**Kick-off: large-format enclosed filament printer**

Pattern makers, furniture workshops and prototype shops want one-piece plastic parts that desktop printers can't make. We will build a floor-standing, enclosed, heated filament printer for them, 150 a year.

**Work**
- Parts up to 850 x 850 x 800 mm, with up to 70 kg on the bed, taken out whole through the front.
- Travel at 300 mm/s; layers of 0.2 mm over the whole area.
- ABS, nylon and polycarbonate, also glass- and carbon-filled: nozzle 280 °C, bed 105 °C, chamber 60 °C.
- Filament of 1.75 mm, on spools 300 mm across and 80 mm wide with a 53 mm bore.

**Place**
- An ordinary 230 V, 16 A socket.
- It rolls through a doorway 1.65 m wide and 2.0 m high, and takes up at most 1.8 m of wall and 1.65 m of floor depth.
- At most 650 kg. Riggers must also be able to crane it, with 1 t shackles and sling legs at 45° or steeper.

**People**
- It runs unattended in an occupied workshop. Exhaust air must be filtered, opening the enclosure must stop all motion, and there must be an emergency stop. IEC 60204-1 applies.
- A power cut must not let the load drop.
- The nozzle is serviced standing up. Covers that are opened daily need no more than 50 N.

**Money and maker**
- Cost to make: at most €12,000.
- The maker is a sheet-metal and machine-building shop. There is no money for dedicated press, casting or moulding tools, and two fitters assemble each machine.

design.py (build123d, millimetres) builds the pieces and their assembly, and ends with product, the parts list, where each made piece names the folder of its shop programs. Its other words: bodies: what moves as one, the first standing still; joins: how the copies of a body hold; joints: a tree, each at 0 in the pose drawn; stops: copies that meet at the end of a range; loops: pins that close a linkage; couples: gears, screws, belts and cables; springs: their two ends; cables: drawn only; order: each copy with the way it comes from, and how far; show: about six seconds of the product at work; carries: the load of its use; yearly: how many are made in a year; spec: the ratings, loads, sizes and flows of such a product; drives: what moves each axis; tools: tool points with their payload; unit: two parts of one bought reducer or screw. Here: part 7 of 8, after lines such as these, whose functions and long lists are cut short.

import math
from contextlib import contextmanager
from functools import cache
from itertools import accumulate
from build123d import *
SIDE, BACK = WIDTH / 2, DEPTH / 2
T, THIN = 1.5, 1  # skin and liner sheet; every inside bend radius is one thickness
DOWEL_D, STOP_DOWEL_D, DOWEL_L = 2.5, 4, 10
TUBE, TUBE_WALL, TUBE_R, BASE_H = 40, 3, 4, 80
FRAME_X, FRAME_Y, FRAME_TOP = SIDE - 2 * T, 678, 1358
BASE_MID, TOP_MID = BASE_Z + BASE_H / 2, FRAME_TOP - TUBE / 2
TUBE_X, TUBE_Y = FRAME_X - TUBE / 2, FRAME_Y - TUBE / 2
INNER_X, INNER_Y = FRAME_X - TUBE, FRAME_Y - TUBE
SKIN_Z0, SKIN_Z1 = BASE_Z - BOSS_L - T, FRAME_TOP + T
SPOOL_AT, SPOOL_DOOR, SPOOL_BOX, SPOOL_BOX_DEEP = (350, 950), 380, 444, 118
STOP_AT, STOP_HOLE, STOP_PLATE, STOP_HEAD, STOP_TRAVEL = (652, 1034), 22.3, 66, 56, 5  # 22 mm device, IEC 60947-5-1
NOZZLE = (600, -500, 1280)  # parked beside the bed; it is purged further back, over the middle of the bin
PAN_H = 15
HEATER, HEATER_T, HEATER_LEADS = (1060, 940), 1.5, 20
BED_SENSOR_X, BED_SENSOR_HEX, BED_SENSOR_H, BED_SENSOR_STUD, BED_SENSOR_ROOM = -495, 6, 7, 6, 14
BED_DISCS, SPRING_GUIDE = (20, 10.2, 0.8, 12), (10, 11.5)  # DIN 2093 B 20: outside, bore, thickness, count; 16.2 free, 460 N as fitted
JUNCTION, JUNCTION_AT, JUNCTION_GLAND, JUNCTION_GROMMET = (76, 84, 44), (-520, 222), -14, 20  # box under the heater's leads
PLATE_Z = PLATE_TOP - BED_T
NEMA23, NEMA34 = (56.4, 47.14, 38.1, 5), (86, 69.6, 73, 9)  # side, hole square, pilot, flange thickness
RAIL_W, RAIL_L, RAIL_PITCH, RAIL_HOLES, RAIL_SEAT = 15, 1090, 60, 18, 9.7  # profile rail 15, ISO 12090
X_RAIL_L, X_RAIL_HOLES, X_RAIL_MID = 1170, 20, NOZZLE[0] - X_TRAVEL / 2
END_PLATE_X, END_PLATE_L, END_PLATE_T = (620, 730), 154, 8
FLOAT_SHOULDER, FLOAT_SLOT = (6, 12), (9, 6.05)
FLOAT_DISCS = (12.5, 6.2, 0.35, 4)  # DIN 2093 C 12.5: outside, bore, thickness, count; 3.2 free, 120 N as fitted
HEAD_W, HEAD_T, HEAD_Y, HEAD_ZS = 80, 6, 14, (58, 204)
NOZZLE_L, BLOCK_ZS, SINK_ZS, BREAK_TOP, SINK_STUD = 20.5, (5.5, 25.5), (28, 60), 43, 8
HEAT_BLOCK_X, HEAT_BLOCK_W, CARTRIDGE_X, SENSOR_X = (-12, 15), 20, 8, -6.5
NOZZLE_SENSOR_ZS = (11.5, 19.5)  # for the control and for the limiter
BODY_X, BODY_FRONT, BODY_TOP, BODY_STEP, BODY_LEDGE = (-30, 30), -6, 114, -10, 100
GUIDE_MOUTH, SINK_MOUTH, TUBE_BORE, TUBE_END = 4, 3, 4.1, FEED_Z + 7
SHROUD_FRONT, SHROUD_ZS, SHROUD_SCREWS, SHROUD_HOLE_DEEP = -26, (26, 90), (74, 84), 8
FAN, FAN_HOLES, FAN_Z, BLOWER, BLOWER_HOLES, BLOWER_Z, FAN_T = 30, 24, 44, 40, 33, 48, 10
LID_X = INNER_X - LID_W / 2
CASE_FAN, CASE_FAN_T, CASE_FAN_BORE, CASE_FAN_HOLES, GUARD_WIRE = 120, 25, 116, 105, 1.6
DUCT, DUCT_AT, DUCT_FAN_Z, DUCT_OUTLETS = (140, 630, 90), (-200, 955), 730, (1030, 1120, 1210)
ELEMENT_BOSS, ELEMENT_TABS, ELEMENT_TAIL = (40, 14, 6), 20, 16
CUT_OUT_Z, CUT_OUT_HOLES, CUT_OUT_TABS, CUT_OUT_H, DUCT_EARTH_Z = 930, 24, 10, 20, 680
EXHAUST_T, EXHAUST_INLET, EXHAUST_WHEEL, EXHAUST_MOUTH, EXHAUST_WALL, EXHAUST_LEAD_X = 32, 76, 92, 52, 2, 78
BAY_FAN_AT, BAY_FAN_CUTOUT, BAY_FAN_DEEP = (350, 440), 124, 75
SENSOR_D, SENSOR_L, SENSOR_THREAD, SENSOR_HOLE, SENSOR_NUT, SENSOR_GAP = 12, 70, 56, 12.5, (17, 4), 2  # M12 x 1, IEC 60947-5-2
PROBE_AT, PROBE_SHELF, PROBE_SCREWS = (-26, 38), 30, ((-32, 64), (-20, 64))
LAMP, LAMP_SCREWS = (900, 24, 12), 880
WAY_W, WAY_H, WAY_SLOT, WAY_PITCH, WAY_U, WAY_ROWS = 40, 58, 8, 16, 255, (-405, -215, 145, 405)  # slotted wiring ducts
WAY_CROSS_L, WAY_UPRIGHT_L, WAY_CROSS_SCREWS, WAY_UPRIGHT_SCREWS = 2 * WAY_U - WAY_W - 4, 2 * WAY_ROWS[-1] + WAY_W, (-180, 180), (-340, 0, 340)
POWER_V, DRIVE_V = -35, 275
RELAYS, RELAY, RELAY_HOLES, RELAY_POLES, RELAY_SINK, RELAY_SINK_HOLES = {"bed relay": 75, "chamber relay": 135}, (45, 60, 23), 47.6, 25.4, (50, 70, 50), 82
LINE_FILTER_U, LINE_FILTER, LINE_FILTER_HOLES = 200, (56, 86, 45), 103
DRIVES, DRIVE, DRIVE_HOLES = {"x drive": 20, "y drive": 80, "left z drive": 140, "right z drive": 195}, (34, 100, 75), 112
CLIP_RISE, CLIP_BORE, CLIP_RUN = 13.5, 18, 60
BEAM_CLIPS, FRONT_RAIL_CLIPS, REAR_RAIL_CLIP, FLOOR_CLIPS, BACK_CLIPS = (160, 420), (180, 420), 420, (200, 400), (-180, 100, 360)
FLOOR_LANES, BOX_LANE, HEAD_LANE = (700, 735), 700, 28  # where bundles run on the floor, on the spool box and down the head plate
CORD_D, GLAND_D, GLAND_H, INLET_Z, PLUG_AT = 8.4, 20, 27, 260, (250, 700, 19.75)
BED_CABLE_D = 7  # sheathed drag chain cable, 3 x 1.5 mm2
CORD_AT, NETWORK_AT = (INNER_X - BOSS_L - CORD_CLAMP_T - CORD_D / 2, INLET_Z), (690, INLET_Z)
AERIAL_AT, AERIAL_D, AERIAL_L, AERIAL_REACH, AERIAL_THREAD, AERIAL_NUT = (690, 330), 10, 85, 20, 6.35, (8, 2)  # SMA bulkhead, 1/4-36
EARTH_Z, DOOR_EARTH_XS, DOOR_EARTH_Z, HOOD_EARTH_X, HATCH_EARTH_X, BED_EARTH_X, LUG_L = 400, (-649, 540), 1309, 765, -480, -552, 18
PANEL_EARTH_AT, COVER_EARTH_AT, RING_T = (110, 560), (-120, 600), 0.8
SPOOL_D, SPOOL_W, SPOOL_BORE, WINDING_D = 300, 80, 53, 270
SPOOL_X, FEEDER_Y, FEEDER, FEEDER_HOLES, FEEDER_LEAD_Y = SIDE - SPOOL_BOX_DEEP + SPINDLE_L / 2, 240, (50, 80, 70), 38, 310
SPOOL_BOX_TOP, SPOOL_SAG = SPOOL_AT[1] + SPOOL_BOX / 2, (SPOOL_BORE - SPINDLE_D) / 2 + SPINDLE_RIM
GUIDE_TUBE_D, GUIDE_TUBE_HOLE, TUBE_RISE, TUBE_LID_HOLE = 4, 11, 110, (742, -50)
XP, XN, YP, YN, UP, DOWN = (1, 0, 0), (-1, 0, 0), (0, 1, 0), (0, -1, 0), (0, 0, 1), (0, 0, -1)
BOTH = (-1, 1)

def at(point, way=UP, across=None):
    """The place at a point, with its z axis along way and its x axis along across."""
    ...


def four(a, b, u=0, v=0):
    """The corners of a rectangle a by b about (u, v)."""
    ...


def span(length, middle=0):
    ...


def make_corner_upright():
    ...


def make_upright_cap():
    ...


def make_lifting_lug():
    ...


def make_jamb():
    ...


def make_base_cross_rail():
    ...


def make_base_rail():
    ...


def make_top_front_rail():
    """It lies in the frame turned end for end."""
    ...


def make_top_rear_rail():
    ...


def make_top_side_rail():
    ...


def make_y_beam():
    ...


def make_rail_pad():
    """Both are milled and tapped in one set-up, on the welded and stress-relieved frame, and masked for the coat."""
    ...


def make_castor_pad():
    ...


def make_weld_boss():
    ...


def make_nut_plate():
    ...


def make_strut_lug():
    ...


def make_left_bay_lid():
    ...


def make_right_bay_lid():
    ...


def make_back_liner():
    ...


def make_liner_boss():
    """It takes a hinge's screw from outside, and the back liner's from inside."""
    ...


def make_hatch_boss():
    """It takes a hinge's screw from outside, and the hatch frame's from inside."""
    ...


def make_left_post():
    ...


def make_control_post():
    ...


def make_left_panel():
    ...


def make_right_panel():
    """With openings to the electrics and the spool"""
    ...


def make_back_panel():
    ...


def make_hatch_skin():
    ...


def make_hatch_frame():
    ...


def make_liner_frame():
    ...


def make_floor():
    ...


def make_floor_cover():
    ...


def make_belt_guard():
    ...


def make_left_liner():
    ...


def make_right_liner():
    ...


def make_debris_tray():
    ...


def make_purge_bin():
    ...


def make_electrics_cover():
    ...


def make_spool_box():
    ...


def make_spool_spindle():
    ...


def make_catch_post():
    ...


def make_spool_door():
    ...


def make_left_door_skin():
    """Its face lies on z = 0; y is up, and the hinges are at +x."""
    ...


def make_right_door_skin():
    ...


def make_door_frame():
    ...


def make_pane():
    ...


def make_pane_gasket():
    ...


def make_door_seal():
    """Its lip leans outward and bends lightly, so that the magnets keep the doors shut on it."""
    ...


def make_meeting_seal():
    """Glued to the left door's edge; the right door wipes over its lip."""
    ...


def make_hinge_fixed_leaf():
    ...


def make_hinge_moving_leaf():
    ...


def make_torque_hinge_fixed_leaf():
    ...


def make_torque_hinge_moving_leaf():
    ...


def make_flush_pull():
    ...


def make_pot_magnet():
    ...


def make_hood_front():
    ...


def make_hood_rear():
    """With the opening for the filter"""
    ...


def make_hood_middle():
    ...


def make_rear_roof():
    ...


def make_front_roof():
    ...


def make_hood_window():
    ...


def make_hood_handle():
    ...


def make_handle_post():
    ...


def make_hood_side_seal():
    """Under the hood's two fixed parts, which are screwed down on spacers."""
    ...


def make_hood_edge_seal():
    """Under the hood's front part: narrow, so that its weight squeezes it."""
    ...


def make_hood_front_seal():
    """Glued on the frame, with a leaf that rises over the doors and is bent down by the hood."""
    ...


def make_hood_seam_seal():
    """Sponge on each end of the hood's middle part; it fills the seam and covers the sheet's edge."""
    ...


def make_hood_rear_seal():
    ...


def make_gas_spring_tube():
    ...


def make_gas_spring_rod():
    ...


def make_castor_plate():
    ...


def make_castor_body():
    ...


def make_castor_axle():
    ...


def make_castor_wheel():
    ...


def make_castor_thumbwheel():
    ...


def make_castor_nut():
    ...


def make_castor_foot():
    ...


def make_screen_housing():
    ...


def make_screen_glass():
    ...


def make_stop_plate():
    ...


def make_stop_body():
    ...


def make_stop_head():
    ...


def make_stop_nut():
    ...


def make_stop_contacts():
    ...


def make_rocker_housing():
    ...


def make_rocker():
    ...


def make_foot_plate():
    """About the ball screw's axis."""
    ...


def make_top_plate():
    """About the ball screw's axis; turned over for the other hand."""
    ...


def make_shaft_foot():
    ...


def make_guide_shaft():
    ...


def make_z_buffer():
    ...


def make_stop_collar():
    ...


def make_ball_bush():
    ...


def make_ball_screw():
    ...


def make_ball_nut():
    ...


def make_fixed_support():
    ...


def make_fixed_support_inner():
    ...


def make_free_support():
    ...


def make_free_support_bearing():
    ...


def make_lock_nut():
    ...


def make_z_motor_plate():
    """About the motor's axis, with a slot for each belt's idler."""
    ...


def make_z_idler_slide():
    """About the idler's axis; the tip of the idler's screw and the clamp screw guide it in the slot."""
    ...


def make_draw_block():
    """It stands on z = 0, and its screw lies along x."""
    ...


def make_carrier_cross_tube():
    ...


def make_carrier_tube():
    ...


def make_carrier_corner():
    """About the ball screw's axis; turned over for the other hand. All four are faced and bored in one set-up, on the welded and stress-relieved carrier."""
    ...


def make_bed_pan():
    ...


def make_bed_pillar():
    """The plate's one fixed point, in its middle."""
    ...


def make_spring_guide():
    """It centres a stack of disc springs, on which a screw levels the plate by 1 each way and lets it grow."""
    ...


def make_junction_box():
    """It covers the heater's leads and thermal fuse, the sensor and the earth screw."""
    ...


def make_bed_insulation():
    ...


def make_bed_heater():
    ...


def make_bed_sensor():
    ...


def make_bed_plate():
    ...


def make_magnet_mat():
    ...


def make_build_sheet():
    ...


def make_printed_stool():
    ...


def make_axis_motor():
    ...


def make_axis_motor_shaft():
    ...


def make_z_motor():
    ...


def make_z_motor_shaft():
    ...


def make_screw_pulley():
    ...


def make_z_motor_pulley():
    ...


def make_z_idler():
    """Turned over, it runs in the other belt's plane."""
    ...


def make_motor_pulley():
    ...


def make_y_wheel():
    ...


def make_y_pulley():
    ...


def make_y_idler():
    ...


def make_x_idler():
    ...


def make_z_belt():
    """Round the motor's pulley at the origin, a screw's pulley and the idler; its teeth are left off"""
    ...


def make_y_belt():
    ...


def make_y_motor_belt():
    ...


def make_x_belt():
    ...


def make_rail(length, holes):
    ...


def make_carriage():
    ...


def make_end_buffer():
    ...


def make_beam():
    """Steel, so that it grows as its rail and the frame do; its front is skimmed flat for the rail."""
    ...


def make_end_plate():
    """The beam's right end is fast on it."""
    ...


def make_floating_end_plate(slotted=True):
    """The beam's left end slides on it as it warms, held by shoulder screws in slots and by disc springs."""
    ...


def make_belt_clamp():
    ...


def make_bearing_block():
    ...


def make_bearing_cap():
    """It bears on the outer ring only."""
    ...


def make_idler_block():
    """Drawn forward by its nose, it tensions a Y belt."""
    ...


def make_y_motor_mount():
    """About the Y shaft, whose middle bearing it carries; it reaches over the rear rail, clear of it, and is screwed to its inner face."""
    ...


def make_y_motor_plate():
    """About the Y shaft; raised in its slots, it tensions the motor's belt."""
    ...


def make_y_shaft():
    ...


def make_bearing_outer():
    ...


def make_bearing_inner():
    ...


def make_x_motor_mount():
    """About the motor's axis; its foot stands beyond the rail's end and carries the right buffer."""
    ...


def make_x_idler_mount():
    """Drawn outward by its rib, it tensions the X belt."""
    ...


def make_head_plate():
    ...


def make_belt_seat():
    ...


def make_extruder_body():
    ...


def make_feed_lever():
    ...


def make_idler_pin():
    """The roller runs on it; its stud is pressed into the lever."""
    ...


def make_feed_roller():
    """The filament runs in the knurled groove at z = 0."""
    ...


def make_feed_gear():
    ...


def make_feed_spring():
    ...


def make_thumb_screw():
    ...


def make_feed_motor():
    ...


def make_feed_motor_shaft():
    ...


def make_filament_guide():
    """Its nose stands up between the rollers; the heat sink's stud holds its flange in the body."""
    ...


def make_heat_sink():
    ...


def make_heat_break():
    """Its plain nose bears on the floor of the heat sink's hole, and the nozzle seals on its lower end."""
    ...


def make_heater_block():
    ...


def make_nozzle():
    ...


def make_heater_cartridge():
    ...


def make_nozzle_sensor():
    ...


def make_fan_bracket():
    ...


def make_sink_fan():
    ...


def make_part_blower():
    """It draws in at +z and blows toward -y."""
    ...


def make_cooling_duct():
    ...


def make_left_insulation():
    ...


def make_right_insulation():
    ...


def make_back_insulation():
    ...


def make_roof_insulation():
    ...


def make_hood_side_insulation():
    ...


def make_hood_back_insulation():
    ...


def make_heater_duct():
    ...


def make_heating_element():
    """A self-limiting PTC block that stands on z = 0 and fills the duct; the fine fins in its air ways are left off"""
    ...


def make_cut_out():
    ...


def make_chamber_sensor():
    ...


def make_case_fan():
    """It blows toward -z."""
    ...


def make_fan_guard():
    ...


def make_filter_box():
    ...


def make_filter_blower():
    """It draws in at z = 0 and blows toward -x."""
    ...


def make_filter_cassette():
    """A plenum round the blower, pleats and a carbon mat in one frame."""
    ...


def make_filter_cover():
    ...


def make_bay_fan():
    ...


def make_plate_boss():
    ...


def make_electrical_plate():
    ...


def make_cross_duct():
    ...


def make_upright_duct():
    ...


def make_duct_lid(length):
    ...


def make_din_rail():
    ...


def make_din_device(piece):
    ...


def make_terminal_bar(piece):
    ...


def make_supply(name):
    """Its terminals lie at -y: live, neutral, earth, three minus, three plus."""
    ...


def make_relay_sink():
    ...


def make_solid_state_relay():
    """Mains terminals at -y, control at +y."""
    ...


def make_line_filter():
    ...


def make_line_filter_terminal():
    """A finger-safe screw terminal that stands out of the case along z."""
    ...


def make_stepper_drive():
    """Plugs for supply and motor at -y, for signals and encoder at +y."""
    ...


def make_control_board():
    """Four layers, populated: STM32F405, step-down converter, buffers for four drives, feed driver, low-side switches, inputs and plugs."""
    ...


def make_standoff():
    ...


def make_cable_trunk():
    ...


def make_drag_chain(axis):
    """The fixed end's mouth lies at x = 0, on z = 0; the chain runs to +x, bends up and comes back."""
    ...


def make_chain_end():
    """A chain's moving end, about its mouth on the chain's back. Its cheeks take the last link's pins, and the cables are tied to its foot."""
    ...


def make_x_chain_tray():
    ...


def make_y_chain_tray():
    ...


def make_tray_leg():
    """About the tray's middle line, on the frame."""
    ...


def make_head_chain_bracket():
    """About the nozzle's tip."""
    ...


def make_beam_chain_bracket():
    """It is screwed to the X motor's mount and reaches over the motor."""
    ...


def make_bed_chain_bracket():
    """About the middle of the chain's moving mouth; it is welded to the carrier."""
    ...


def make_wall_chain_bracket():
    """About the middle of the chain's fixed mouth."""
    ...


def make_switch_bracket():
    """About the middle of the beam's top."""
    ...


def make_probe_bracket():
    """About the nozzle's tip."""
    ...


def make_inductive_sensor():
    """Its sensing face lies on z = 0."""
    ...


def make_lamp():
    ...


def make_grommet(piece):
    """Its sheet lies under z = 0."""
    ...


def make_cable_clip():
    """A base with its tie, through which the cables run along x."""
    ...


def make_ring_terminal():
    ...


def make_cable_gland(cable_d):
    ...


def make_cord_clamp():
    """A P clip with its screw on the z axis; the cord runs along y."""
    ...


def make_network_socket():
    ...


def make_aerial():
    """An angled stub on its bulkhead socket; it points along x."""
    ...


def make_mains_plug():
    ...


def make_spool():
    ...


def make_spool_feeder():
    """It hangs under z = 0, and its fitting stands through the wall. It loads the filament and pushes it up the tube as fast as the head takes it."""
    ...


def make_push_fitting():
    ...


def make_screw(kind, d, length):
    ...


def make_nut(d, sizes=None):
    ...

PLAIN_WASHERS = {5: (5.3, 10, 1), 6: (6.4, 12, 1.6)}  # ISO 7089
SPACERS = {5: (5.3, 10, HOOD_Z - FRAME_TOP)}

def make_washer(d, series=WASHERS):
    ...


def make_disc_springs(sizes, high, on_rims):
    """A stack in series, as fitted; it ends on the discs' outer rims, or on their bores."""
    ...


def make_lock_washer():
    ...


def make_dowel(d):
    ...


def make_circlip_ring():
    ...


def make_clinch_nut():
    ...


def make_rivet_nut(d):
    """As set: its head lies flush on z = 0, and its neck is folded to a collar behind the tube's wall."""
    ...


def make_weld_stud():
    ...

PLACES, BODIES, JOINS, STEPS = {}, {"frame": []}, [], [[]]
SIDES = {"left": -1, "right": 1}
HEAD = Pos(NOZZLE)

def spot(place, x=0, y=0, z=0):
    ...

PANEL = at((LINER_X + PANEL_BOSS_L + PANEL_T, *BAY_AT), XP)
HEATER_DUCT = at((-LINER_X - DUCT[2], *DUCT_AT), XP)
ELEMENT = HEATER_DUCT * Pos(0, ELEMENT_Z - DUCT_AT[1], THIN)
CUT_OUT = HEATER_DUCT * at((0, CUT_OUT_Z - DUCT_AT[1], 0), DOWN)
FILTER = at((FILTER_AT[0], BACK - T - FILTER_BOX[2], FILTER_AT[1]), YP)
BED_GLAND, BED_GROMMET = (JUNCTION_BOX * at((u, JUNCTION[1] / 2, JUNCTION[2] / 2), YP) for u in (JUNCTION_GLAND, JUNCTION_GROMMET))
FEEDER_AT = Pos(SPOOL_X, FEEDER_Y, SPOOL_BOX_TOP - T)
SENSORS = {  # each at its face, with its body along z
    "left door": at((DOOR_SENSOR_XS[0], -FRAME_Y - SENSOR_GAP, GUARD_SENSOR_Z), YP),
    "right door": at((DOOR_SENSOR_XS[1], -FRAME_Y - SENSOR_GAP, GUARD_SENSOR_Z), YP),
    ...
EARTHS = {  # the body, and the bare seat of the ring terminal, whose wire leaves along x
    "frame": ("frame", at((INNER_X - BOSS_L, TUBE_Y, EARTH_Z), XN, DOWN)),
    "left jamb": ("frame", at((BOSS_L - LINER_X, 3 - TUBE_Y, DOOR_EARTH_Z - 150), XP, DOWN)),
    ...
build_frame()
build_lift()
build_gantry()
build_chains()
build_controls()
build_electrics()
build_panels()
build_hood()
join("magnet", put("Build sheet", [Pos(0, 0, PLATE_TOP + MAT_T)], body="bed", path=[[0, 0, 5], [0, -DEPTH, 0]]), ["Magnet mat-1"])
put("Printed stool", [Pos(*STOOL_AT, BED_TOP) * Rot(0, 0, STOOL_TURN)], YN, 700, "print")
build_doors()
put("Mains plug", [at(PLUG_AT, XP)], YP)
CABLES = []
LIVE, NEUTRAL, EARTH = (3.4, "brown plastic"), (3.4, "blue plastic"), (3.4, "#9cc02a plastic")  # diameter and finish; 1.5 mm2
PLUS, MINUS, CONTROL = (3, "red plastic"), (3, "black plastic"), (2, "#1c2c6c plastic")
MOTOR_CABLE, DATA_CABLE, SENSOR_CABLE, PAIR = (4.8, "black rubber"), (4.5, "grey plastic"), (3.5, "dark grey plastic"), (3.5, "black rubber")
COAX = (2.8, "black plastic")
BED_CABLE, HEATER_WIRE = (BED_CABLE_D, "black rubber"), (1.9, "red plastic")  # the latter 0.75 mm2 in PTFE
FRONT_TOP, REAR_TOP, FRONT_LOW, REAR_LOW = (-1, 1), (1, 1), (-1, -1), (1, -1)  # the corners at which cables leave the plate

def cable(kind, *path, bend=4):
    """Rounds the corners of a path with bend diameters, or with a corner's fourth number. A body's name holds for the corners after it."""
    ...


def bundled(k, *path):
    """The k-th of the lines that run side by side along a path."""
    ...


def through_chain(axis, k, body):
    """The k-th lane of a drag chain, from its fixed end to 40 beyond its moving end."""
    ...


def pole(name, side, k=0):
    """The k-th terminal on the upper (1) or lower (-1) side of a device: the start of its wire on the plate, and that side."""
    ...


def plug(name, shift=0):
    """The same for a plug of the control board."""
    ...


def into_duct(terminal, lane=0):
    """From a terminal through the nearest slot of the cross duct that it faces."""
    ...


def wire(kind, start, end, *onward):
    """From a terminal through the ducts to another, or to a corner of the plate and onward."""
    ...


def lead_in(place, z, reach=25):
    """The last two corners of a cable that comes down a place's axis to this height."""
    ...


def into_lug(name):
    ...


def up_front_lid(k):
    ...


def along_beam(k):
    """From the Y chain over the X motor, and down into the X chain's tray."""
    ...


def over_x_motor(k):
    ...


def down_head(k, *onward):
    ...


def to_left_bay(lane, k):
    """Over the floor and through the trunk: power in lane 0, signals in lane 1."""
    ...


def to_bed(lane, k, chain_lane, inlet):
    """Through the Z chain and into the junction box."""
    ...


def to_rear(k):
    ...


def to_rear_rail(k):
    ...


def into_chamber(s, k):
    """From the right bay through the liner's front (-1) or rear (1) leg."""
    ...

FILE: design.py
def wire_mains():
    (x, z), cord_end = CORD_AT, spot(PANEL, 200, WAY_ROWS[0] - 12, 48)
    outside = [(420, 705, CORD_D / 2), (620, 740, CORD_D / 2), (x, 775, 60), (x, 775, z), (x, BACK + GLAND_H, z)]
    cable((CORD_D, "black rubber"), *lead_in(PLACES["Mains plug"][0], 72)[::-1], *outside, (x, 610, z), (770, 540, z), (770, 200, z), (cord_end[0], 90, cord_end[2]), cord_end)
    for kind, name in ((LIVE, "L"), (NEUTRAL, "N"), (EARTH, "cord PE")):
        cable(kind, cord_end, *[spot(PANEL, *p) for p in into_duct(pole(name, -1))[::-1]])
    rocker = PLACES["Rocker housing"][0]
    for k, (kind, name) in enumerate(((LIVE, "L"), (NEUTRAL, "N"))):
        wire(kind, pole(name, 1), pole("main breaker", 1, k))
        for tab, start in zip(four(10, 11, -5)[k::2], (pole("main breaker", -1, k), pole("line filter", 1, k))):
            wire(kind, start, FRONT_TOP, *bundled(len(CABLES) % 7, (740, -545, 1225), (745, -600, 1200), (745, -600, 1100)), *lead_in(rocker * Pos(tab), -26, -45))
        wire(kind, pole("line filter", -1, k), pole("heater contactor", 1, k))
        wire(kind, pole("motor contactor", -1, k), pole("48 V", -1, k))
        wire(kind, pole("motor contactor", 1, k), pole("24 V", -1, k))
        wire(kind, pole("24 V", -1, k), REAR_LOW, (750, 150, 360 + 8 * k), *lead_in(at((750, BAY_FAN_AT[0], BAY_FAN_AT[1] + 10 * k), YN), BAY_FAN_CUTOUT / 2 - 0.2))
    wire(LIVE, pole("heater contactor", 1, 0), pole("supply breaker", 1))
    wire(LIVE, pole("supply breaker", -1), pole("motor contactor", 1, 0))
    wire(NEUTRAL, pole("heater contactor", 1, 1), pole("motor contactor", 1, 1))
    for load in ("bed", "chamber"):
        wire(LIVE, pole("heater contactor", -1, 0), pole(load + " breaker", -1))
        wire(LIVE, pole(load + " breaker", 1), pole(load + " relay", -1, 0))
        wire(LIVE, pole(load + " relay", -1, 1), pole(load + " L", 1))
        wire(NEUTRAL, pole("heater contactor", -1, 1), pole(load + " N", 1))


def wire_heaters():
    start, corner = (spot(PANEL, u, WAY_ROWS[0] + 8, 36) for u in (185, WAY_U + WAY_W))
    end, under = spot(BED_GLAND, z=-16), PLATE_Z - HEATER_T
    cable(BED_CABLE, start, corner, *to_bed(0, 1, 0, BED_GLAND), end)
    leads = [lead_in(at((JUNCTION_AT[0], y, under), DOWN), 0, 20) for y in span(HEATER_LEADS, JUNCTION_AT[1])]
    for kind, name, onward in zip((LIVE, NEUTRAL, EARTH), ("bed L", "bed N", "bed PE"), (*leads, (spot(EARTHS["bed"][1], LUG_L + 10, 0, 8), into_lug("bed")[1]))):
        cable(kind, *[spot(PANEL, *p) for p in into_duct(pole(name, -1))], start)
        cable(kind, "bed", end, spot(BED_GLAND, z=-32), *onward)
    sensor = at((BED_SENSOR_X, JUNCTION_AT[1], PLATE_Z), DOWN)
    wire(SENSOR_CABLE, plug("bed sensor"), REAR_LOW, *to_bed(1, 0, 11, BED_GROMMET), *lead_in(BED_GROMMET, -35, 60), *lead_in(sensor, BED_SENSOR_H))
    tails = [lead_in(ELEMENT * Pos(u, 0), -ELEMENT_TAIL, -22) for u in span(ELEMENT_TABS)]
    tabs = [lead_in(CUT_OUT * Pos(0, v), CUT_OUT_H, 18) for v in span(CUT_OUT_TABS)]
    under_duct = [spot(HEATER_DUCT, u, -DUCT[1] / 2 - 60, -36) for u in (30, 40)]
    wire(LIVE, pole("chamber L", -1), REAR_LOW, *to_duct(0, 3), under_duct[1], spot(CUT_OUT, 40, -CUT_OUT_TABS / 2, 38), *tabs[0])
    cable(LIVE, *tabs[1][::-1], *tails[0])
    wire(NEUTRAL, pole("chamber N", -1), REAR_LOW, *to_duct(0, 4), under_duct[0], *tails[1])
    v, low = DUCT_EARTH_Z - DUCT_AT[1], DUCT_FAN_Z - CASE_FAN / 2 - DUCT_AT[1]
    inside = [(110, v, DUCT[2] / 2), (45, v, DUCT[2] / 2), (25, low - 18, 52), (10, low - 18, 67), (10, low, 67)]
    wire(PAIR, plug("duct fan"), REAR_LOW, *to_duct(1, 1), *[spot(HEATER_DUCT, *p) for p in inside])
    wire(SENSOR_CABLE, plug("chamber sensor"), REAR_LOW, *to_duct(1, 2), *lead_in(SENSORS["chamber sensor"], 24))


def to_duct(lane, k):
    return [*to_left_bay(lane, k), *bundled(k, (-FLOOR_LANES[lane], 380, 260), (-FLOOR_LANES[lane], 60, 420))]


def wire_earths():
    wire(EARTH, pole("cord PE", 1), ([(LINE_FILTER_U, POWER_V - LUG_L, LINE_FILTER[2] + 2.5)], -1))
    for name, device in (("bed PE", "24 V"), ("chamber PE", "48 V")):
        wire(EARTH, pole(name, 1), pole(device, -1, 2))
    wire(EARTH, pole("frame PE", -1), REAR_LOW, (780, 200, 275), (780, 560, 275), (740, 615, 300), *into_lug("frame"))
    wire(EARTH, pole("chamber PE", -1), REAR_LOW, *to_duct(0, 6), *into_lug("duct"))
    wire(EARTH, pole("frame PE", 1), REAR_TOP, *up_front_lid(12), (HOOD_EARTH_X, -225, 1590), *into_lug("hood middle"))
    wire(EARTH, pole("panel PE", -1), REAR_LOW, (785, PANEL_EARTH_AT[0], 420), *into_lug("right panel"))
    wire(EARTH, pole("panel PE", 1), REAR_LOW, (780, 70, 330), (785, -20, 320), (785, -50, 500), *into_lug("cover"))  # slack, to stand the cover aside
    for names in (("left jamb", "left door"), ("right jamb", "right door"), ("back liner", "hatch"), ("hood middle", "hood")):  # straps, hanging slack
        through = [[EARTHS[name][0], into_lug(name)[1], tuple((Plane(EARTHS[name][1]).x_dir + Plane(EARTHS[name][1]).z_dir * 0.6).normalized() * s)] for name, s in zip(names, (1, -1))]
        CABLES.append({"d": EARTH[0], "finish": EARTH[1], "through": through})


def wire_drives():
    for k, name in enumerate(DRIVES):
        wire(PLUS, pole("48 V", -1, 6 + k % 3), pole(name, -1, 0))
        wire(MINUS, pole("48 V", -1, 3 + k % 3), pole(name, -1, 1))
        wire(DATA_CABLE, plug(name), pole(name, 1, 0))
    x_motor, y_motor = PLACES["Axis motor"]
    for k, (kind, side, top, z) in enumerate(((MOTOR_CABLE, -1, NEMA23[0] / 2, -60), (DATA_CABLE, 1, 26, -86))):
        wire(kind, pole("x drive", side, 2), REAR_TOP, *over_x_motor(8 + k), spot(x_motor, 0, top + 35, z), spot(x_motor, 0, top, z))
        wire(kind, pole("y drive", side, 2), REAR_TOP, *to_rear_rail(k), spot(y_motor, -top - 35, -30, z), spot(y_motor, -top - 20, 0, z), spot(y_motor, -top, 0, z))
    for (side, s), motor in zip(SIDES.items(), PLACES["Z motor"]):
        to_motor = lambda lane, k, x, r, z: [*(to_left_bay(lane, k) if s < 0 else [spot(motor, x, 100, -160)]), spot(motor, x, s * 100, z), spot(motor, x, s * r, z)]
        wire(MOTOR_CABLE, pole(side + " z drive", -1, 2), REAR_LOW, *to_motor(0, 0, 0, NEMA34[0] / 2, -60))
        for k, name in enumerate(("brake plus", "brake minus")):
            wire(CONTROL, pole(name, -1), REAR_LOW, *to_motor(1, 3 + k, 6 * k - 3, 38, -100))
    wire(CONTROL, plug("brakes", -1.25), pole("motor contactor", -1, 2))
    wire(CONTROL, pole("motor contactor", 1, 2), pole("brake plus", 1))
    wire(CONTROL, pole("brake plus", 1), plug("feed motor", 5))  # the feed driver's supply
    wire(CONTROL, plug("brakes", 1.25), pole("brake minus", 1))

def wire_head():
    middle, rear, top = sum(BLOCK_ZS) / 2, HEAT_BLOCK_W / 2, BLOWER_Z + BLOWER / 2
    gap, beside = (BODY_X[1] + HEAD_W / 2) / 2, HEAD_W / 2 + T + FAN_T / 2
    control, limit = ([(gap, y, 125), (gap, y, 45), (25, 44, z + 4), (SENSOR_X, 48, z), (SENSOR_X, rear, z)] for y, z in zip((-1, 3), NOZZLE_SENSOR_ZS))
    loads = [
        (MOTOR_CABLE, "feed motor", [(beside, 2, 118), (beside, 28, 102), (25, 30, 102), (25, 48, 102)]),
        (SENSOR_CABLE, "nozzle sensor", control),
        (PAIR, "sink fan", [(10, SHROUD_FRONT - FAN_T / 2, z) for z in (110, FAN_Z + FAN / 2)]),
        (PAIR, "blowers", [(beside, -8, 110), (beside, -8, top)]),
        (PAIR, "blowers", [(HEAD_LANE, -20, 100), (-beside, -20, 100), (-beside, -8, 84), (-beside, -8, top)]),
        (SENSOR_CABLE, "probe", [(beside, 6, 124), (beside, PROBE_AT[1], 114), (*PROBE_AT, 114), (*PROBE_AT, SENSOR_GAP + SENSOR_L)]),
    ]
    for k, (kind, name, onward) in enumerate(loads, 2):
        wire(kind, plug(name), REAR_TOP, *down_head(k, *onward))
    wire(SENSOR_CABLE, pole("limiter", -1, 0), REAR_TOP, *down_head(11, *limit))
    wire(PLUS, plug("nozzle heater", -2.5), pole("heater contactor", 1, 2))
    wire(PLUS, pole("heater contactor", -1, 2), pole("nozzle plus", -1))
    wire(MINUS, plug("nozzle heater", 2.5), pole("nozzle minus", -1))
    for s, name in zip(BOTH, ("nozzle plus", "nozzle minus")):
        onward = [(gap + s, 8, 125), (gap + s, 8, 50), (25 + s, 30, middle + 4), (CARTRIDGE_X - s, 36, middle), (CARTRIDGE_X - s, rear, middle)]
        wire(HEATER_WIRE, pole(name, 1), REAR_TOP, *down_head(0.8 + 0.2 * s, *onward))
    (x, y), y_chain, x_chain = TUBE_LID_HOLE, through_chain("Y", 0, "gantry"), through_chain("X", 0, "head")
    fitting, rise = lead_in(FEEDER_AT, 1, TUBE_RISE)[::-1]
    to_chain = [fitting, rise, (x, y, rise[2]), (x, y, y_chain[0][2])]
    _, lane, high = x_chain[-1]
    over_belt = [(NOZZLE[0], lane, high), (*NOZZLE[:2], high), spot(HEAD, z=TUBE_END)]
    cable((GUIDE_TUBE_D, "white plastic"), *to_chain, *y_chain, *along_beam(0), *x_chain[:-1], *over_belt, bend=13)
    cable((1.75, "white plastic"), (SPOOL_X, SPOOL_AT[0] - WINDING_D / 2, SPOOL_AT[1]), *lead_in(FEEDER_AT, 1, -70), bend=60)


def wire_controls():
    for k, kind in enumerate((PLUS, MINUS)):
        wire(kind, pole("24 V", -1, 6 - 3 * k), plug("supply", 5 * k - 2.5))
        wire(kind, pole("24 V", -1, 7 - 3 * k), pole("safety", 1, k))
        wire(kind, pole("24 V", -1, 8 - 3 * k), pole("limiter", 1, k))
        for name in RELAYS:
            wire(CONTROL, plug(name, 2.5 * k - 1.25), pole(name, 1, k))
    for side in BOTH:
        wire(CONTROL, pole("safety", side, 5), pole("motor contactor", side, 3))
    wire(CONTROL, pole("safety", 1, 4), pole("limiter", 1, 2))
    wire(CONTROL, pole("limiter", -1, 2), pole("heater contactor", 1, 3))
    wire(CONTROL, pole("safety", -1, 4), pole("heater contactor", -1, 3))
    wire(SENSOR_CABLE, pole("safety", 1, 2), plug("safety"))
    wire(DATA_CABLE, pole("safety", 1, 3), FRONT_TOP, (720, -560, 1230), (720, -610, 1180), (720, -620, 1060), *lead_in(at((STOP_AT[0], 40 - BACK, STOP_AT[1]), XP), 9.8, 40))
    for k, (name, s) in enumerate((("left door", -1), ("right door", -1), ("hatch", 1))):
        x = spot(SENSORS[name])[0]
        along_rail = bundled(k, *[(u, s * (INNER_Y - CLIP_RISE), TOP_MID) for u in (470, max(x + 110, 80))], (x + 45, s * 575, TOP_MID))
        wire(SENSOR_CABLE, pole("safety", -1, k), (s, 1), *(to_rear(3) if s > 0 else ()), *into_chamber(s, k), *along_rail, *lead_in(SENSORS[name], SENSOR_L, 35))
    wire(SENSOR_CABLE, pole("safety", -1, 3), FRONT_TOP, (LID_X, -540, 1250), *lead_in(SENSORS["hood"], SENSOR_L))
    wire(PAIR, plug("lamp"), FRONT_TOP, *into_chamber(-1, 3), *lead_in(at((0, -TUBE_Y, FRAME_TOP - TUBE - 8.5), XP), LAMP_SCREWS / 2 - 10, 60))
    x = EXHAUST_LEAD_X
    into_box = [spot(FILTER, *p) for p in ((x + 50, 60, 20), (x + 50, 0, -22), (x, 0, -22), (x, 0, EXHAUST_T / 2), (CASE_FAN / 2, 0, EXHAUST_T / 2))]
    wire(PAIR, plug("filter fan"), REAR_TOP, *to_rear_rail(2), *[(BACK_CLIPS[0] + u, TUBE_Y, SKIN_Z1 + CLIP_RISE) for u in (40, -40)], *into_box)
    wire(SENSOR_CABLE, plug("y home"), FRONT_TOP, *lead_in(SENSORS["y home"], SENSOR_L))
    for name, corner in (("z top", FRONT_TOP), ("z bottom", FRONT_LOW)):
        wire(SENSOR_CABLE, plug(name), corner, spot(SENSORS[name], 0, 35, SENSOR_L + 40), *lead_in(SENSORS[name], SENSOR_L, 40))
    wire(SENSOR_CABLE, plug("x home"), REAR_TOP, *over_x_motor(10), spot(SENSORS["x home"], -15, -40, SENSOR_L + 25), *lead_in(SENSORS["x home"], SENSOR_L))
    lead = [spot(FEEDER_AT, 0, y, z) for y, z in ((30, 50), (FEEDER_LEAD_Y - FEEDER_Y, 45), (FEEDER_LEAD_Y - FEEDER_Y, -25), (FEEDER[1] / 2, -25))]
    wire(SENSOR_CABLE, plug("run-out"), REAR_TOP, *to_rear(4)[:2], (BOX_LANE, 200, SPOOL_BOX_TOP + CLIP_RISE), *lead)
    for k, s, start in zip((5, 6), BOTH, (pole("brake plus", -1), pole("24 V", -1, 5))):
        wire(CONTROL, start, REAR_TOP, *to_rear(k)[:2], *[(u + 3 * s, v, w) for u, v, w in ((BOX_LANE, 200, SPOOL_BOX_TOP + CLIP_RISE), *lead)])
    screen = [lead_in(PLACES["Screen housing"][0] * Pos(u, 30), -20, -130) for u in (10, 30, 45)]
    wire(DATA_CABLE, plug("screen"), FRONT_TOP, *screen[0])
    ducts = [(-WAY_U - 13, WAY_UPRIGHT_L / 2 + 15, 30), (-WAY_U - 13, WAY_ROWS[0] + 13, 30), (WAY_U + 200, WAY_ROWS[0] + 13, 20)]
    cable(DATA_CABLE, *screen[1][::-1], *[spot(PANEL, *p) for p in ducts], *lead_in(PLACES["Network socket"][0], -16, -70))
    cable(COAX, *screen[2][::-1], *[spot(PANEL, u, v, w + 5) for u, v, w in ducts], *lead_in(PLACES["Aerial"][0], -AERIAL_D, -70))


wire_mains()
wire_heaters()
wire_earths()
wire_drives()
wire_head()
wire_controls()


def copies(piece, shape):
    return [place * shape for place in PLACES[piece]]


if __name__ == "__main__":
    assembly = Compound(children=[
        *copies("Weld boss", make_weld_boss()),  # Weld boss
        *copies("Liner boss", make_liner_boss()),  # Liner boss
        *copies("Hatch boss", make_hatch_boss()),  # Hatch boss
        *copies("Plate boss", make_plate_boss()),  # Plate boss
        *copies("Weld stud", make_weld_stud()),  # Weld stud
        *copies("Cable clip", make_cable_clip()),  # Cable clip
        *copies("Corner upright", make_corner_upright()),  # Corner upright
        *copies("Upright cap", make_upright_cap()),  # Upright cap
        *copies("Jamb", make_jamb()),  # Jamb
        *copies("Base cross rail", make_base_cross_rail()),  # Base cross rail
        *copies("Base rail", make_base_rail()),  # Base rail
        *copies("Top front rail", make_top_front_rail()),  # Top front rail
        *copies("Top rear rail", make_top_rear_rail()),  # Top rear rail
        *copies("Top side rail", make_top_side_rail()),  # Top side rail
        *copies("Y beam", make_y_beam()),  # Y beam
        *copies("Rail pad", make_rail_pad()),  # Rail pad
        *copies("Castor pad", make_castor_pad()),  # Castor pad
        *copies("Nut plate", make_nut_plate()),  # Nut plate
        *copies("Strut lug", make_strut_lug()),  # Strut lug
        *copies("Lifting lug", make_lifting_lug()),  # Lifting lug
        *copies("Catch post", make_catch_post()),  # Catch post
        *copies("Left post", make_left_post()),  # Left post
        *copies("Control post", make_control_post()),  # Control post
        *copies("Left panel", make_left_panel()),  # Left panel
        *copies("Right panel", make_right_panel()),  # Right panel
        *copies("Back panel", make_back_panel()),  # Back panel
        *copies("Hatch skin", make_hatch_skin()),  # Hatch skin
        *copies("Hatch frame", make_hatch_frame()),  # Hatch frame
        *copies("Belt guard", make_belt_guard()),  # Belt guard
        *copies("Left liner", make_left_liner()),  # Left liner
        *copies("Right liner", make_right_liner()),  # Right liner
        *copies("Electrics cover", make_electrics_cover()),  # Electrics cover
        *copies("Spool box", make_spool_box()),  # Spool box
        *copies("Spool door", make_spool_door()),  # Spool door
        *copies("Left door skin", make_left_door_skin()),  # Left door skin
        *copies("Right door skin", make_right_door_skin()),  # Right door skin
        *copies("Door frame", make_door_frame()),  # Door frame
        *copies("Hood front", make_hood_front()),  # Hood front
        *copies("Hood middle", make_hood_middle()),  # Hood middle
        *copies("Hood rear", make_hood_rear()),  # Hood rear
        *copies("Front roof", make_front_roof()),  # Front roof
        *copies("Rear roof", make_rear_roof()),  # Rear roof
        *copies("Floor", make_floor()),  # Floor
        *copies("Floor cover", make_floor_cover()),  # Floor cover
        *copies("Debris tray", make_debris_tray()),  # Debris tray
        *copies("Purge bin", make_purge_bin()),  # Purge bin
        *copies("Spool spindle", make_spool_spindle()),  # Spool spindle
        *copies("Pane gasket", make_pane_gasket()),  # Pane gasket
        *copies("Hood window", make_hood_window()),  # Hood window
        *copies("Hood handle", make_hood_handle()),  # Hood handle
        *copies("Hatch handle", make_hood_handle()),  # Hatch handle
        *copies("Handle post", make_handle_post()),  # Handle post
        *copies("Z motor plate", make_z_motor_plate()),  # Z motor plate
        *copies("Z idler slide", make_z_idler_slide()),  # Z idler slide
        *copies("Draw block", make_draw_block()),  # Draw block
        *copies("Carrier cross tube", make_carrier_cross_tube()),  # Carrier cross tube
        *copies("Carrier tube", make_carrier_tube()),  # Carrier tube
        *copies("Carrier corner", make_carrier_corner()),  # Carrier corner
        *copies("Foot plate", make_foot_plate()),  # Foot plate
        *copies("Top plate", make_top_plate()),  # Top plate
        *copies("Shaft foot", make_shaft_foot()),  # Shaft foot
        *copies("End plate", make_end_plate()),  # End plate
        *copies("Floating end plate", make_floating_end_plate()),  # Floating end plate
        *copies("Belt clamp", make_belt_clamp()),  # Belt clamp
        *copies("Bearing block", make_bearing_block()),  # Bearing block
        *copies("Bearing cap", make_bearing_cap()),  # Bearing cap
        *copies("Idler block", make_idler_block()),  # Idler block
        *copies("Y motor mount", make_y_motor_mount()),  # Y motor mount
        *copies("Y motor plate", make_y_motor_plate()),  # Y motor plate
        *copies("X motor mount", make_x_motor_mount()),  # X motor mount
        *copies("X idler mount", make_x_idler_mount()),  # X idler mount
        *copies("Head plate", make_head_plate()),  # Head plate
        *copies("Belt seat", make_belt_seat()),  # Belt seat
        *copies("Extruder body", make_extruder_body()),  # Extruder body
        *copies("Guide shaft", make_guide_shaft()),  # Guide shaft
        *copies("Y shaft", make_y_shaft()),  # Y shaft
        *copies("Z buffer", make_z_buffer()),  # Z buffer
        *copies("Bed pan", make_bed_pan()),  # Bed pan
        *copies("Junction box", make_junction_box()),  # Junction box
        *copies("Bed pillar", make_bed_pillar()),  # Bed pillar
        *copies("Spring guide", make_spring_guide()),  # Spring guide
        *copies("Bed insulation", make_bed_insulation()),  # Bed insulation
        *copies("Bed plate", make_bed_plate()),  # Bed plate
        *copies("Build sheet", make_build_sheet()),  # Build sheet
        *copies("Beam", make_beam()),  # Beam
        *copies("Feed lever", make_feed_lever()),  # Feed lever
        *copies("Idler pin", make_idler_pin()),  # Idler pin
        *copies("Filament guide", make_filament_guide()),  # Filament guide
        *copies("Feed roller", make_feed_roller()),  # Feed roller
        *copies("Feed gear", make_feed_gear()),  # Feed gear
        *copies("Feed spring", make_feed_spring()),  # Feed spring
        *copies("Fan bracket", make_fan_bracket()),  # Fan bracket
        *copies("Heat sink", make_heat_sink()),  # Heat sink
        *copies("Heat break", make_heat_break()),  # Heat break
        *copies("Heater block", make_heater_block()),  # Heater block
        *copies("Nozzle", make_nozzle()),  # Nozzle
        *copies("Cooling duct", make_cooling_duct()),  # Cooling duct
        *copies("Left bay lid", make_left_bay_lid()),  # Left bay lid
        *copies("Right bay lid", make_right_bay_lid()),  # Right bay lid
        *copies("Back liner", make_back_liner()),  # Back liner
        *copies("Liner frame", make_liner_frame()),  # Liner frame
        *copies("Filter box", make_filter_box()),  # Filter box
        *copies("Filter cover", make_filter_cover()),  # Filter cover
        *copies("Left insulation", make_left_insulation()),  # Left insulation
        *copies("Right insulation", make_right_insulation()),  # Right insulation
        *copies("Back insulation", make_back_insulation()),  # Back insulation
        *copies("Roof insulation", make_roof_insulation()),  # Roof insulation
        *copies("Hood side insulation", make_hood_side_insulation()),  # Hood side insulation
        *copies("Hood back insulation", make_hood_back_insulation()),  # Hood back insulation
        *copies("Heater duct", make_heater_duct()),  # Heater duct
        *copies("Electrical plate", make_electrical_plate()),  # Electrical plate
        *copies("Control board", make_control_board()),  # Control board
        *copies("Cable trunk", make_cable_trunk()),  # Cable trunk
        *copies("X chain tray", make_x_chain_tray()),  # X chain tray
        *copies("Y chain tray", make_y_chain_tray()),  # Y chain tray
        *copies("Tray leg", make_tray_leg()),  # Tray leg
        *copies("Head chain bracket", make_head_chain_bracket()),  # Head chain bracket
        *copies("Beam chain bracket", make_beam_chain_bracket()),  # Beam chain bracket
        *copies("Bed chain bracket", make_bed_chain_bracket()),  # Bed chain bracket
        *copies("Wall chain bracket", make_wall_chain_bracket()),  # Wall chain bracket
        *copies("Switch bracket", make_switch_bracket()),  # Switch bracket
        *copies("Probe bracket", make_probe_bracket()),  # Probe bracket
        *copies("Castor plate", make_castor_plate()),  # Castor plate
        *copies("Castor body", make_castor_body()),  # Castor body
        *copies("Castor wheel", make_castor_wheel()),  # Castor wheel
        *copies("Castor thumbwheel", make_castor_thumbwheel()),  # Castor thumbwheel
        *copies("Castor nut", make_castor_nut()),  # Castor nut
        *copies("Castor axle", make_castor_axle()),  # Castor axle
        *copies("Castor foot", make_castor_foot()),  # Castor foot
        *copies("Hinge fixed leaf", make_hinge_fixed_leaf()),  # Hinge fixed leaf
        *copies("Hinge moving leaf", make_hinge_moving_leaf()),  # Hinge moving leaf
        *copies("Torque hinge fixed leaf", make_torque_hinge_fixed_leaf()),  # Torque hinge fixed leaf
        *copies("Torque hinge moving leaf", make_torque_hinge_moving_leaf()),  # Torque hinge moving leaf
        *copies("Flush pull", make_flush_pull()),  # Flush pull
        *copies("Pot magnet", make_pot_magnet()),  # Pot magnet
        *copies("Pane", make_pane()),  # Pane
        *copies("Door seal", make_door_seal()),  # Door seal
        *copies("Meeting seal", make_meeting_seal()),  # Meeting seal
        *copies("Hood side seal", make_hood_side_seal()),  # Hood side seal
        *copies("Hood edge seal", make_hood_edge_seal()),  # Hood edge seal
        *copies("Hood front seal", make_hood_front_seal()),  # Hood front seal
        *copies("Hood rear seal", make_hood_rear_seal()),  # Hood rear seal
        *copies("Hood seam seal", make_hood_seam_seal()),  # Hood seam seal
        *copies("Gas spring tube", make_gas_spring_tube()),  # Gas spring tube
        *copies("Gas spring rod", make_gas_spring_rod()),  # Gas spring rod
        *copies("Screen housing", make_screen_housing()),  # Screen housing
        *copies("Screen glass", make_screen_glass()),  # Screen glass
        *copies("Stop plate", make_stop_plate()),  # Stop plate
        *copies("Stop body", make_stop_body()),  # Stop body
        *copies("Stop head", make_stop_head()),  # Stop head
        *copies("Stop nut", make_stop_nut()),  # Stop nut
        *copies("Stop contacts", make_stop_contacts()),  # Stop contacts
        *copies("Rocker housing", make_rocker_housing()),  # Rocker housing
        *copies("Rocker", make_rocker()),  # Rocker
        *copies("Ball screw", make_ball_screw()),  # Ball screw
        *copies("Ball nut", make_ball_nut()),  # Ball nut
        *copies("Fixed support", make_fixed_support()),  # Fixed support
        *copies("Fixed support inner", make_fixed_support_inner()),  # Fixed support inner
        *copies("Free support", make_free_support()),  # Free support
        *copies("Free support bearing", make_free_support_bearing()),  # Free support bearing
        *copies("Lock nut", make_lock_nut()),  # Lock nut
        *copies("Ball bush", make_ball_bush()),  # Ball bush
        *copies("Stop collar", make_stop_collar()),  # Stop collar
        *copies("Bed heater", make_bed_heater()),  # Bed heater
        *copies("Bed sensor", make_bed_sensor()),  # Bed sensor
        *copies("Bed disc springs", make_disc_springs(BED_DISCS, PAN_H - T, True)),  # Bed disc springs
        *copies("Magnet mat", make_magnet_mat()),  # Magnet mat
        *copies("Printed stool", make_printed_stool()),  # Printed stool
        *copies("Z motor", make_z_motor()),  # Z motor
        *copies("Z motor shaft", make_z_motor_shaft()),  # Z motor shaft
        *copies("Axis motor", make_axis_motor()),  # Axis motor
        *copies("Axis motor shaft", make_axis_motor_shaft()),  # Axis motor shaft
        *copies("Feed motor", make_feed_motor()),  # Feed motor
        *copies("Feed motor shaft", make_feed_motor_shaft()),  # Feed motor shaft
        *copies("Screw pulley", make_screw_pulley()),  # Screw pulley
        *copies("Z motor pulley", make_z_motor_pulley()),  # Z motor pulley
        *copies("Motor pulley", make_motor_pulley()),  # Motor pulley
        *copies("Y wheel", make_y_wheel()),  # Y wheel
        *copies("Y pulley", make_y_pulley()),  # Y pulley
        *copies("Y idler", make_y_idler()),  # Y idler
        *copies("Z idler", make_z_idler()),  # Z idler
        *copies("X idler", make_x_idler()),  # X idler
        *copies("Z belt", make_z_belt()),  # Z belt
        *copies("Y belt", make_y_belt()),  # Y belt
        *copies("Y motor belt", make_y_motor_belt()),  # Y motor belt
        *copies("X belt", make_x_belt()),  # X belt
        *copies("Rail", make_rail(RAIL_L, RAIL_HOLES)),  # Rail
        *copies("Carriage", make_carriage()),  # Carriage
        *copies("X rail", make_rail(X_RAIL_L, X_RAIL_HOLES)),  # X rail
        *copies("X carriage", make_carriage()),  # X carriage
        *copies("End buffer", make_end_buffer()),  # End buffer
        *copies("Beam disc springs", make_disc_springs(FLOAT_DISCS, FLOAT_SHOULDER[1] - END_PLATE_T - PLAIN_WASHERS[6][2], False)),  # Beam disc springs
        *copies("Thumb screw", make_thumb_screw()),  # Thumb screw
        *copies("Heater cartridge", make_heater_cartridge()),  # Heater cartridge
        *copies("Nozzle sensor", make_nozzle_sensor()),  # Nozzle sensor
        *copies("Sink fan", make_sink_fan()),  # Sink fan
        *copies("Part blower", make_part_blower()),  # Part blower
        *copies("Heating element", make_heating_element()),  # Heating element
        *copies("Cut-out", make_cut_out()),  # Cut-out
        *copies("Chamber sensor", make_chamber_sensor()),  # Chamber sensor
        *copies("Case fan", make_case_fan()),  # Case fan
        *copies("Filter blower", make_filter_blower()),  # Filter blower
        *copies("Fan guard", make_fan_guard()),  # Fan guard
        *copies("Filter cassette", make_filter_cassette()),  # Filter cassette
        *copies("Bay fan", make_bay_fan()),  # Bay fan
        *copies("Cross duct", make_cross_duct()),  # Cross duct
        *copies("Upright duct", make_upright_duct()),  # Upright duct
        *copies("Cross duct lid", make_duct_lid(WAY_CROSS_L)),  # Cross duct lid
        *copies("Upright duct lid", make_duct_lid(WAY_UPRIGHT_L)),  # Upright duct lid
        *copies("DIN rail", make_din_rail()),  # DIN rail
        *copies("End stop", make_din_device("End stop")),  # End stop
        *copies("Rail terminal", make_din_device("Rail terminal")),  # Rail terminal
        *copies("Rail terminal bar", make_terminal_bar("Rail terminal")),  # Rail terminal bar
        *copies("Earth terminal", make_din_device("Earth terminal")),  # Earth terminal
        *copies("Earth terminal bar", make_terminal_bar("Earth terminal")),  # Earth terminal bar
        *copies("Branch breaker", make_din_device("Branch breaker")),  # Branch breaker
        *copies("Main breaker", make_din_device("Main breaker")),  # Main breaker
        *copies("Contactor", make_din_device("Contactor")),  # Contactor
        *copies("Safety relay", make_din_device("Safety relay")),  # Safety relay
        *copies("Temperature limiter", make_din_device("Temperature limiter")),  # Temperature limiter
        *copies("24 V supply", make_supply("24 V")),  # 24 V supply
        *copies("48 V supply", make_supply("48 V")),  # 48 V supply
        *copies("Relay sink", make_relay_sink()),  # Relay sink
        *copies("Solid-state relay", make_solid_state_relay()),  # Solid-state relay
        *copies("Line filter", make_line_filter()),  # Line filter
        *copies("Line filter terminal", make_line_filter_terminal()),  # Line filter terminal
        *copies("Closed-loop drive", make_stepper_drive()),  # Closed-loop drive
        *copies("Stepper drive", make_stepper_drive()),  # Stepper drive
        *copies("Standoff", make_standoff()),  # Standoff
        *copies("X drag chain", make_drag_chain("X")),  # X drag chain
        *copies("X chain end", make_chain_end()),  # X chain end
        *copies("Y drag chain", make_drag_chain("Y")),  # Y drag chain
        *copies("Y chain end", make_chain_end()),  # Y chain end
        *copies("Z drag chain", make_drag_chain("Z")),  # Z drag chain
        *copies("Z chain end", make_chain_end()),  # Z chain end
        *copies("Proximity switch", make_inductive_sensor()),  # Proximity switch
        *copies("Bed probe", make_inductive_sensor()),  # Bed probe
        *copies("Guard sensor", make_inductive_sensor()),  # Guard sensor
        *copies("Sensor nut", make_nut(SENSOR_D, SENSOR_NUT)),  # Sensor nut
        *copies("Lamp", make_lamp()),  # Lamp
        *copies("Liner grommet", make_grommet("Liner grommet")),  # Liner grommet
        *copies("Lid grommet", make_grommet("Lid grommet")),  # Lid grommet
        *copies("Small grommet", make_grommet("Small grommet")),  # Small grommet
        *copies("Ring terminal", make_ring_terminal()),  # Ring terminal
        *copies("Cable gland", make_cable_gland(CORD_D)),  # Cable gland
        *copies("Bed gland", make_cable_gland(BED_CABLE_D)),  # Bed gland
        *copies("Cord clamp", make_cord_clamp()),  # Cord clamp
        *copies("Network socket", make_network_socket()),  # Network socket
        *copies("Aerial", make_aerial()),  # Aerial
        *copies("Aerial nut", make_nut(AERIAL_THREAD, AERIAL_NUT)),  # Aerial nut
        *copies("Gland nut", make_nut(GLAND_D, (26, 6))),  # Gland nut
        *copies("Mains plug", make_mains_plug()),  # Mains plug
        *copies("Spool", make_spool()),  # Spool
        *copies("Spool feeder", make_spool_feeder()),  # Spool feeder
        *copies("Push fitting", make_push_fitting()),  # Push fitting
        *copies("Bearing outer ring", make_bearing_outer()),  # Bearing outer ring
        *copies("Bearing inner ring", make_bearing_inner()),  # Bearing inner ring
        *copies("Clinch nut", make_clinch_nut()),  # Clinch nut
        *copies("Nut M3", make_nut(3)),  # Nut M3
        *copies("Nut M4", make_nut(4)),  # Nut M4
        *copies("Nut M5", make_nut(5)),  # Nut M5
        *copies("Nut M6", make_nut(6)),  # Nut M6
        *copies("Rivet nut M4", make_rivet_nut(4)),  # Rivet nut M4
        *copies("Rivet nut M5", make_rivet_nut(5)),  # Rivet nut M5
        *copies("Rivet nut M6", make_rivet_nut(6)),  # Rivet nut M6
        *copies("Hood spacer", make_washer(5, SPACERS)),  # Hood spacer
        *copies("Washer M8", make_washer(8)),  # Washer M8
        *copies("Washer M5", make_washer(5)),  # Washer M5
        *copies("Plain washer M6", make_washer(6, PLAIN_WASHERS)),  # Plain washer M6
        *copies("Lock washer", make_lock_washer()),  # Lock washer
        *copies("Dowel", make_dowel(DOWEL_D)),  # Dowel
        *copies("Stop dowel", make_dowel(STOP_DOWEL_D)),  # Stop dowel
        *copies("Circlip", make_circlip_ring()),  # Circlip
        *copies("Button screw M3x6", make_screw("Button", 3, 6)),  # Button screw M3x6
        *copies("Button screw M3x8", make_screw("Button", 3, 8)),  # Button screw M3x8
        *copies("Button screw M3x16", make_screw("Button", 3, 16)),  # Button screw M3x16
        *copies("Button screw M4x8", make_screw("Button", 4, 8)),  # Button screw M4x8

        *copies("Button screw M4x10", make_screw("Button", 4, 10)),  # Button screw M4x10
        *copies("Button screw M4x12", make_screw("Button", 4, 12)),  # Button screw M4x12
        *copies("Button screw M4x35", make_screw("Button", 4, 35)),  # Button screw M4x35
        *copies("Button screw M4x40", make_screw("Button", 4, 40)),  # Button screw M4x40
        *copies("Button screw M5x10", make_screw("Button", 5, 10)),  # Button screw M5x10
        *copies("Button screw M5x12", make_screw("Button", 5, 12)),  # Button screw M5x12
        *copies("Button screw M5x16", make_screw("Button", 5, 16)),  # Button screw M5x16
        *copies("Button screw M5x20", make_screw("Button", 5, 20)),  # Button screw M5x20
        *copies("Button screw M5x30", make_screw("Button", 5, 30)),  # Button screw M5x30
        *copies("Button screw M5x40", make_screw("Button", 5, 40)),  # Button screw M5x40
        *copies("Button screw M6x8", make_screw("Button", 6, 8)),  # Button screw M6x8
        *copies("Cap screw M4x10", make_screw("Cap", 4, 10)),  # Cap screw M4x10
        *copies("Cap screw M4x12", make_screw("Cap", 4, 12)),  # Cap screw M4x12
        *copies("Cap screw M4x16", make_screw("Cap", 4, 16)),  # Cap screw M4x16
        *copies("Cap screw M4x20", make_screw("Cap", 4, 20)),  # Cap screw M4x20
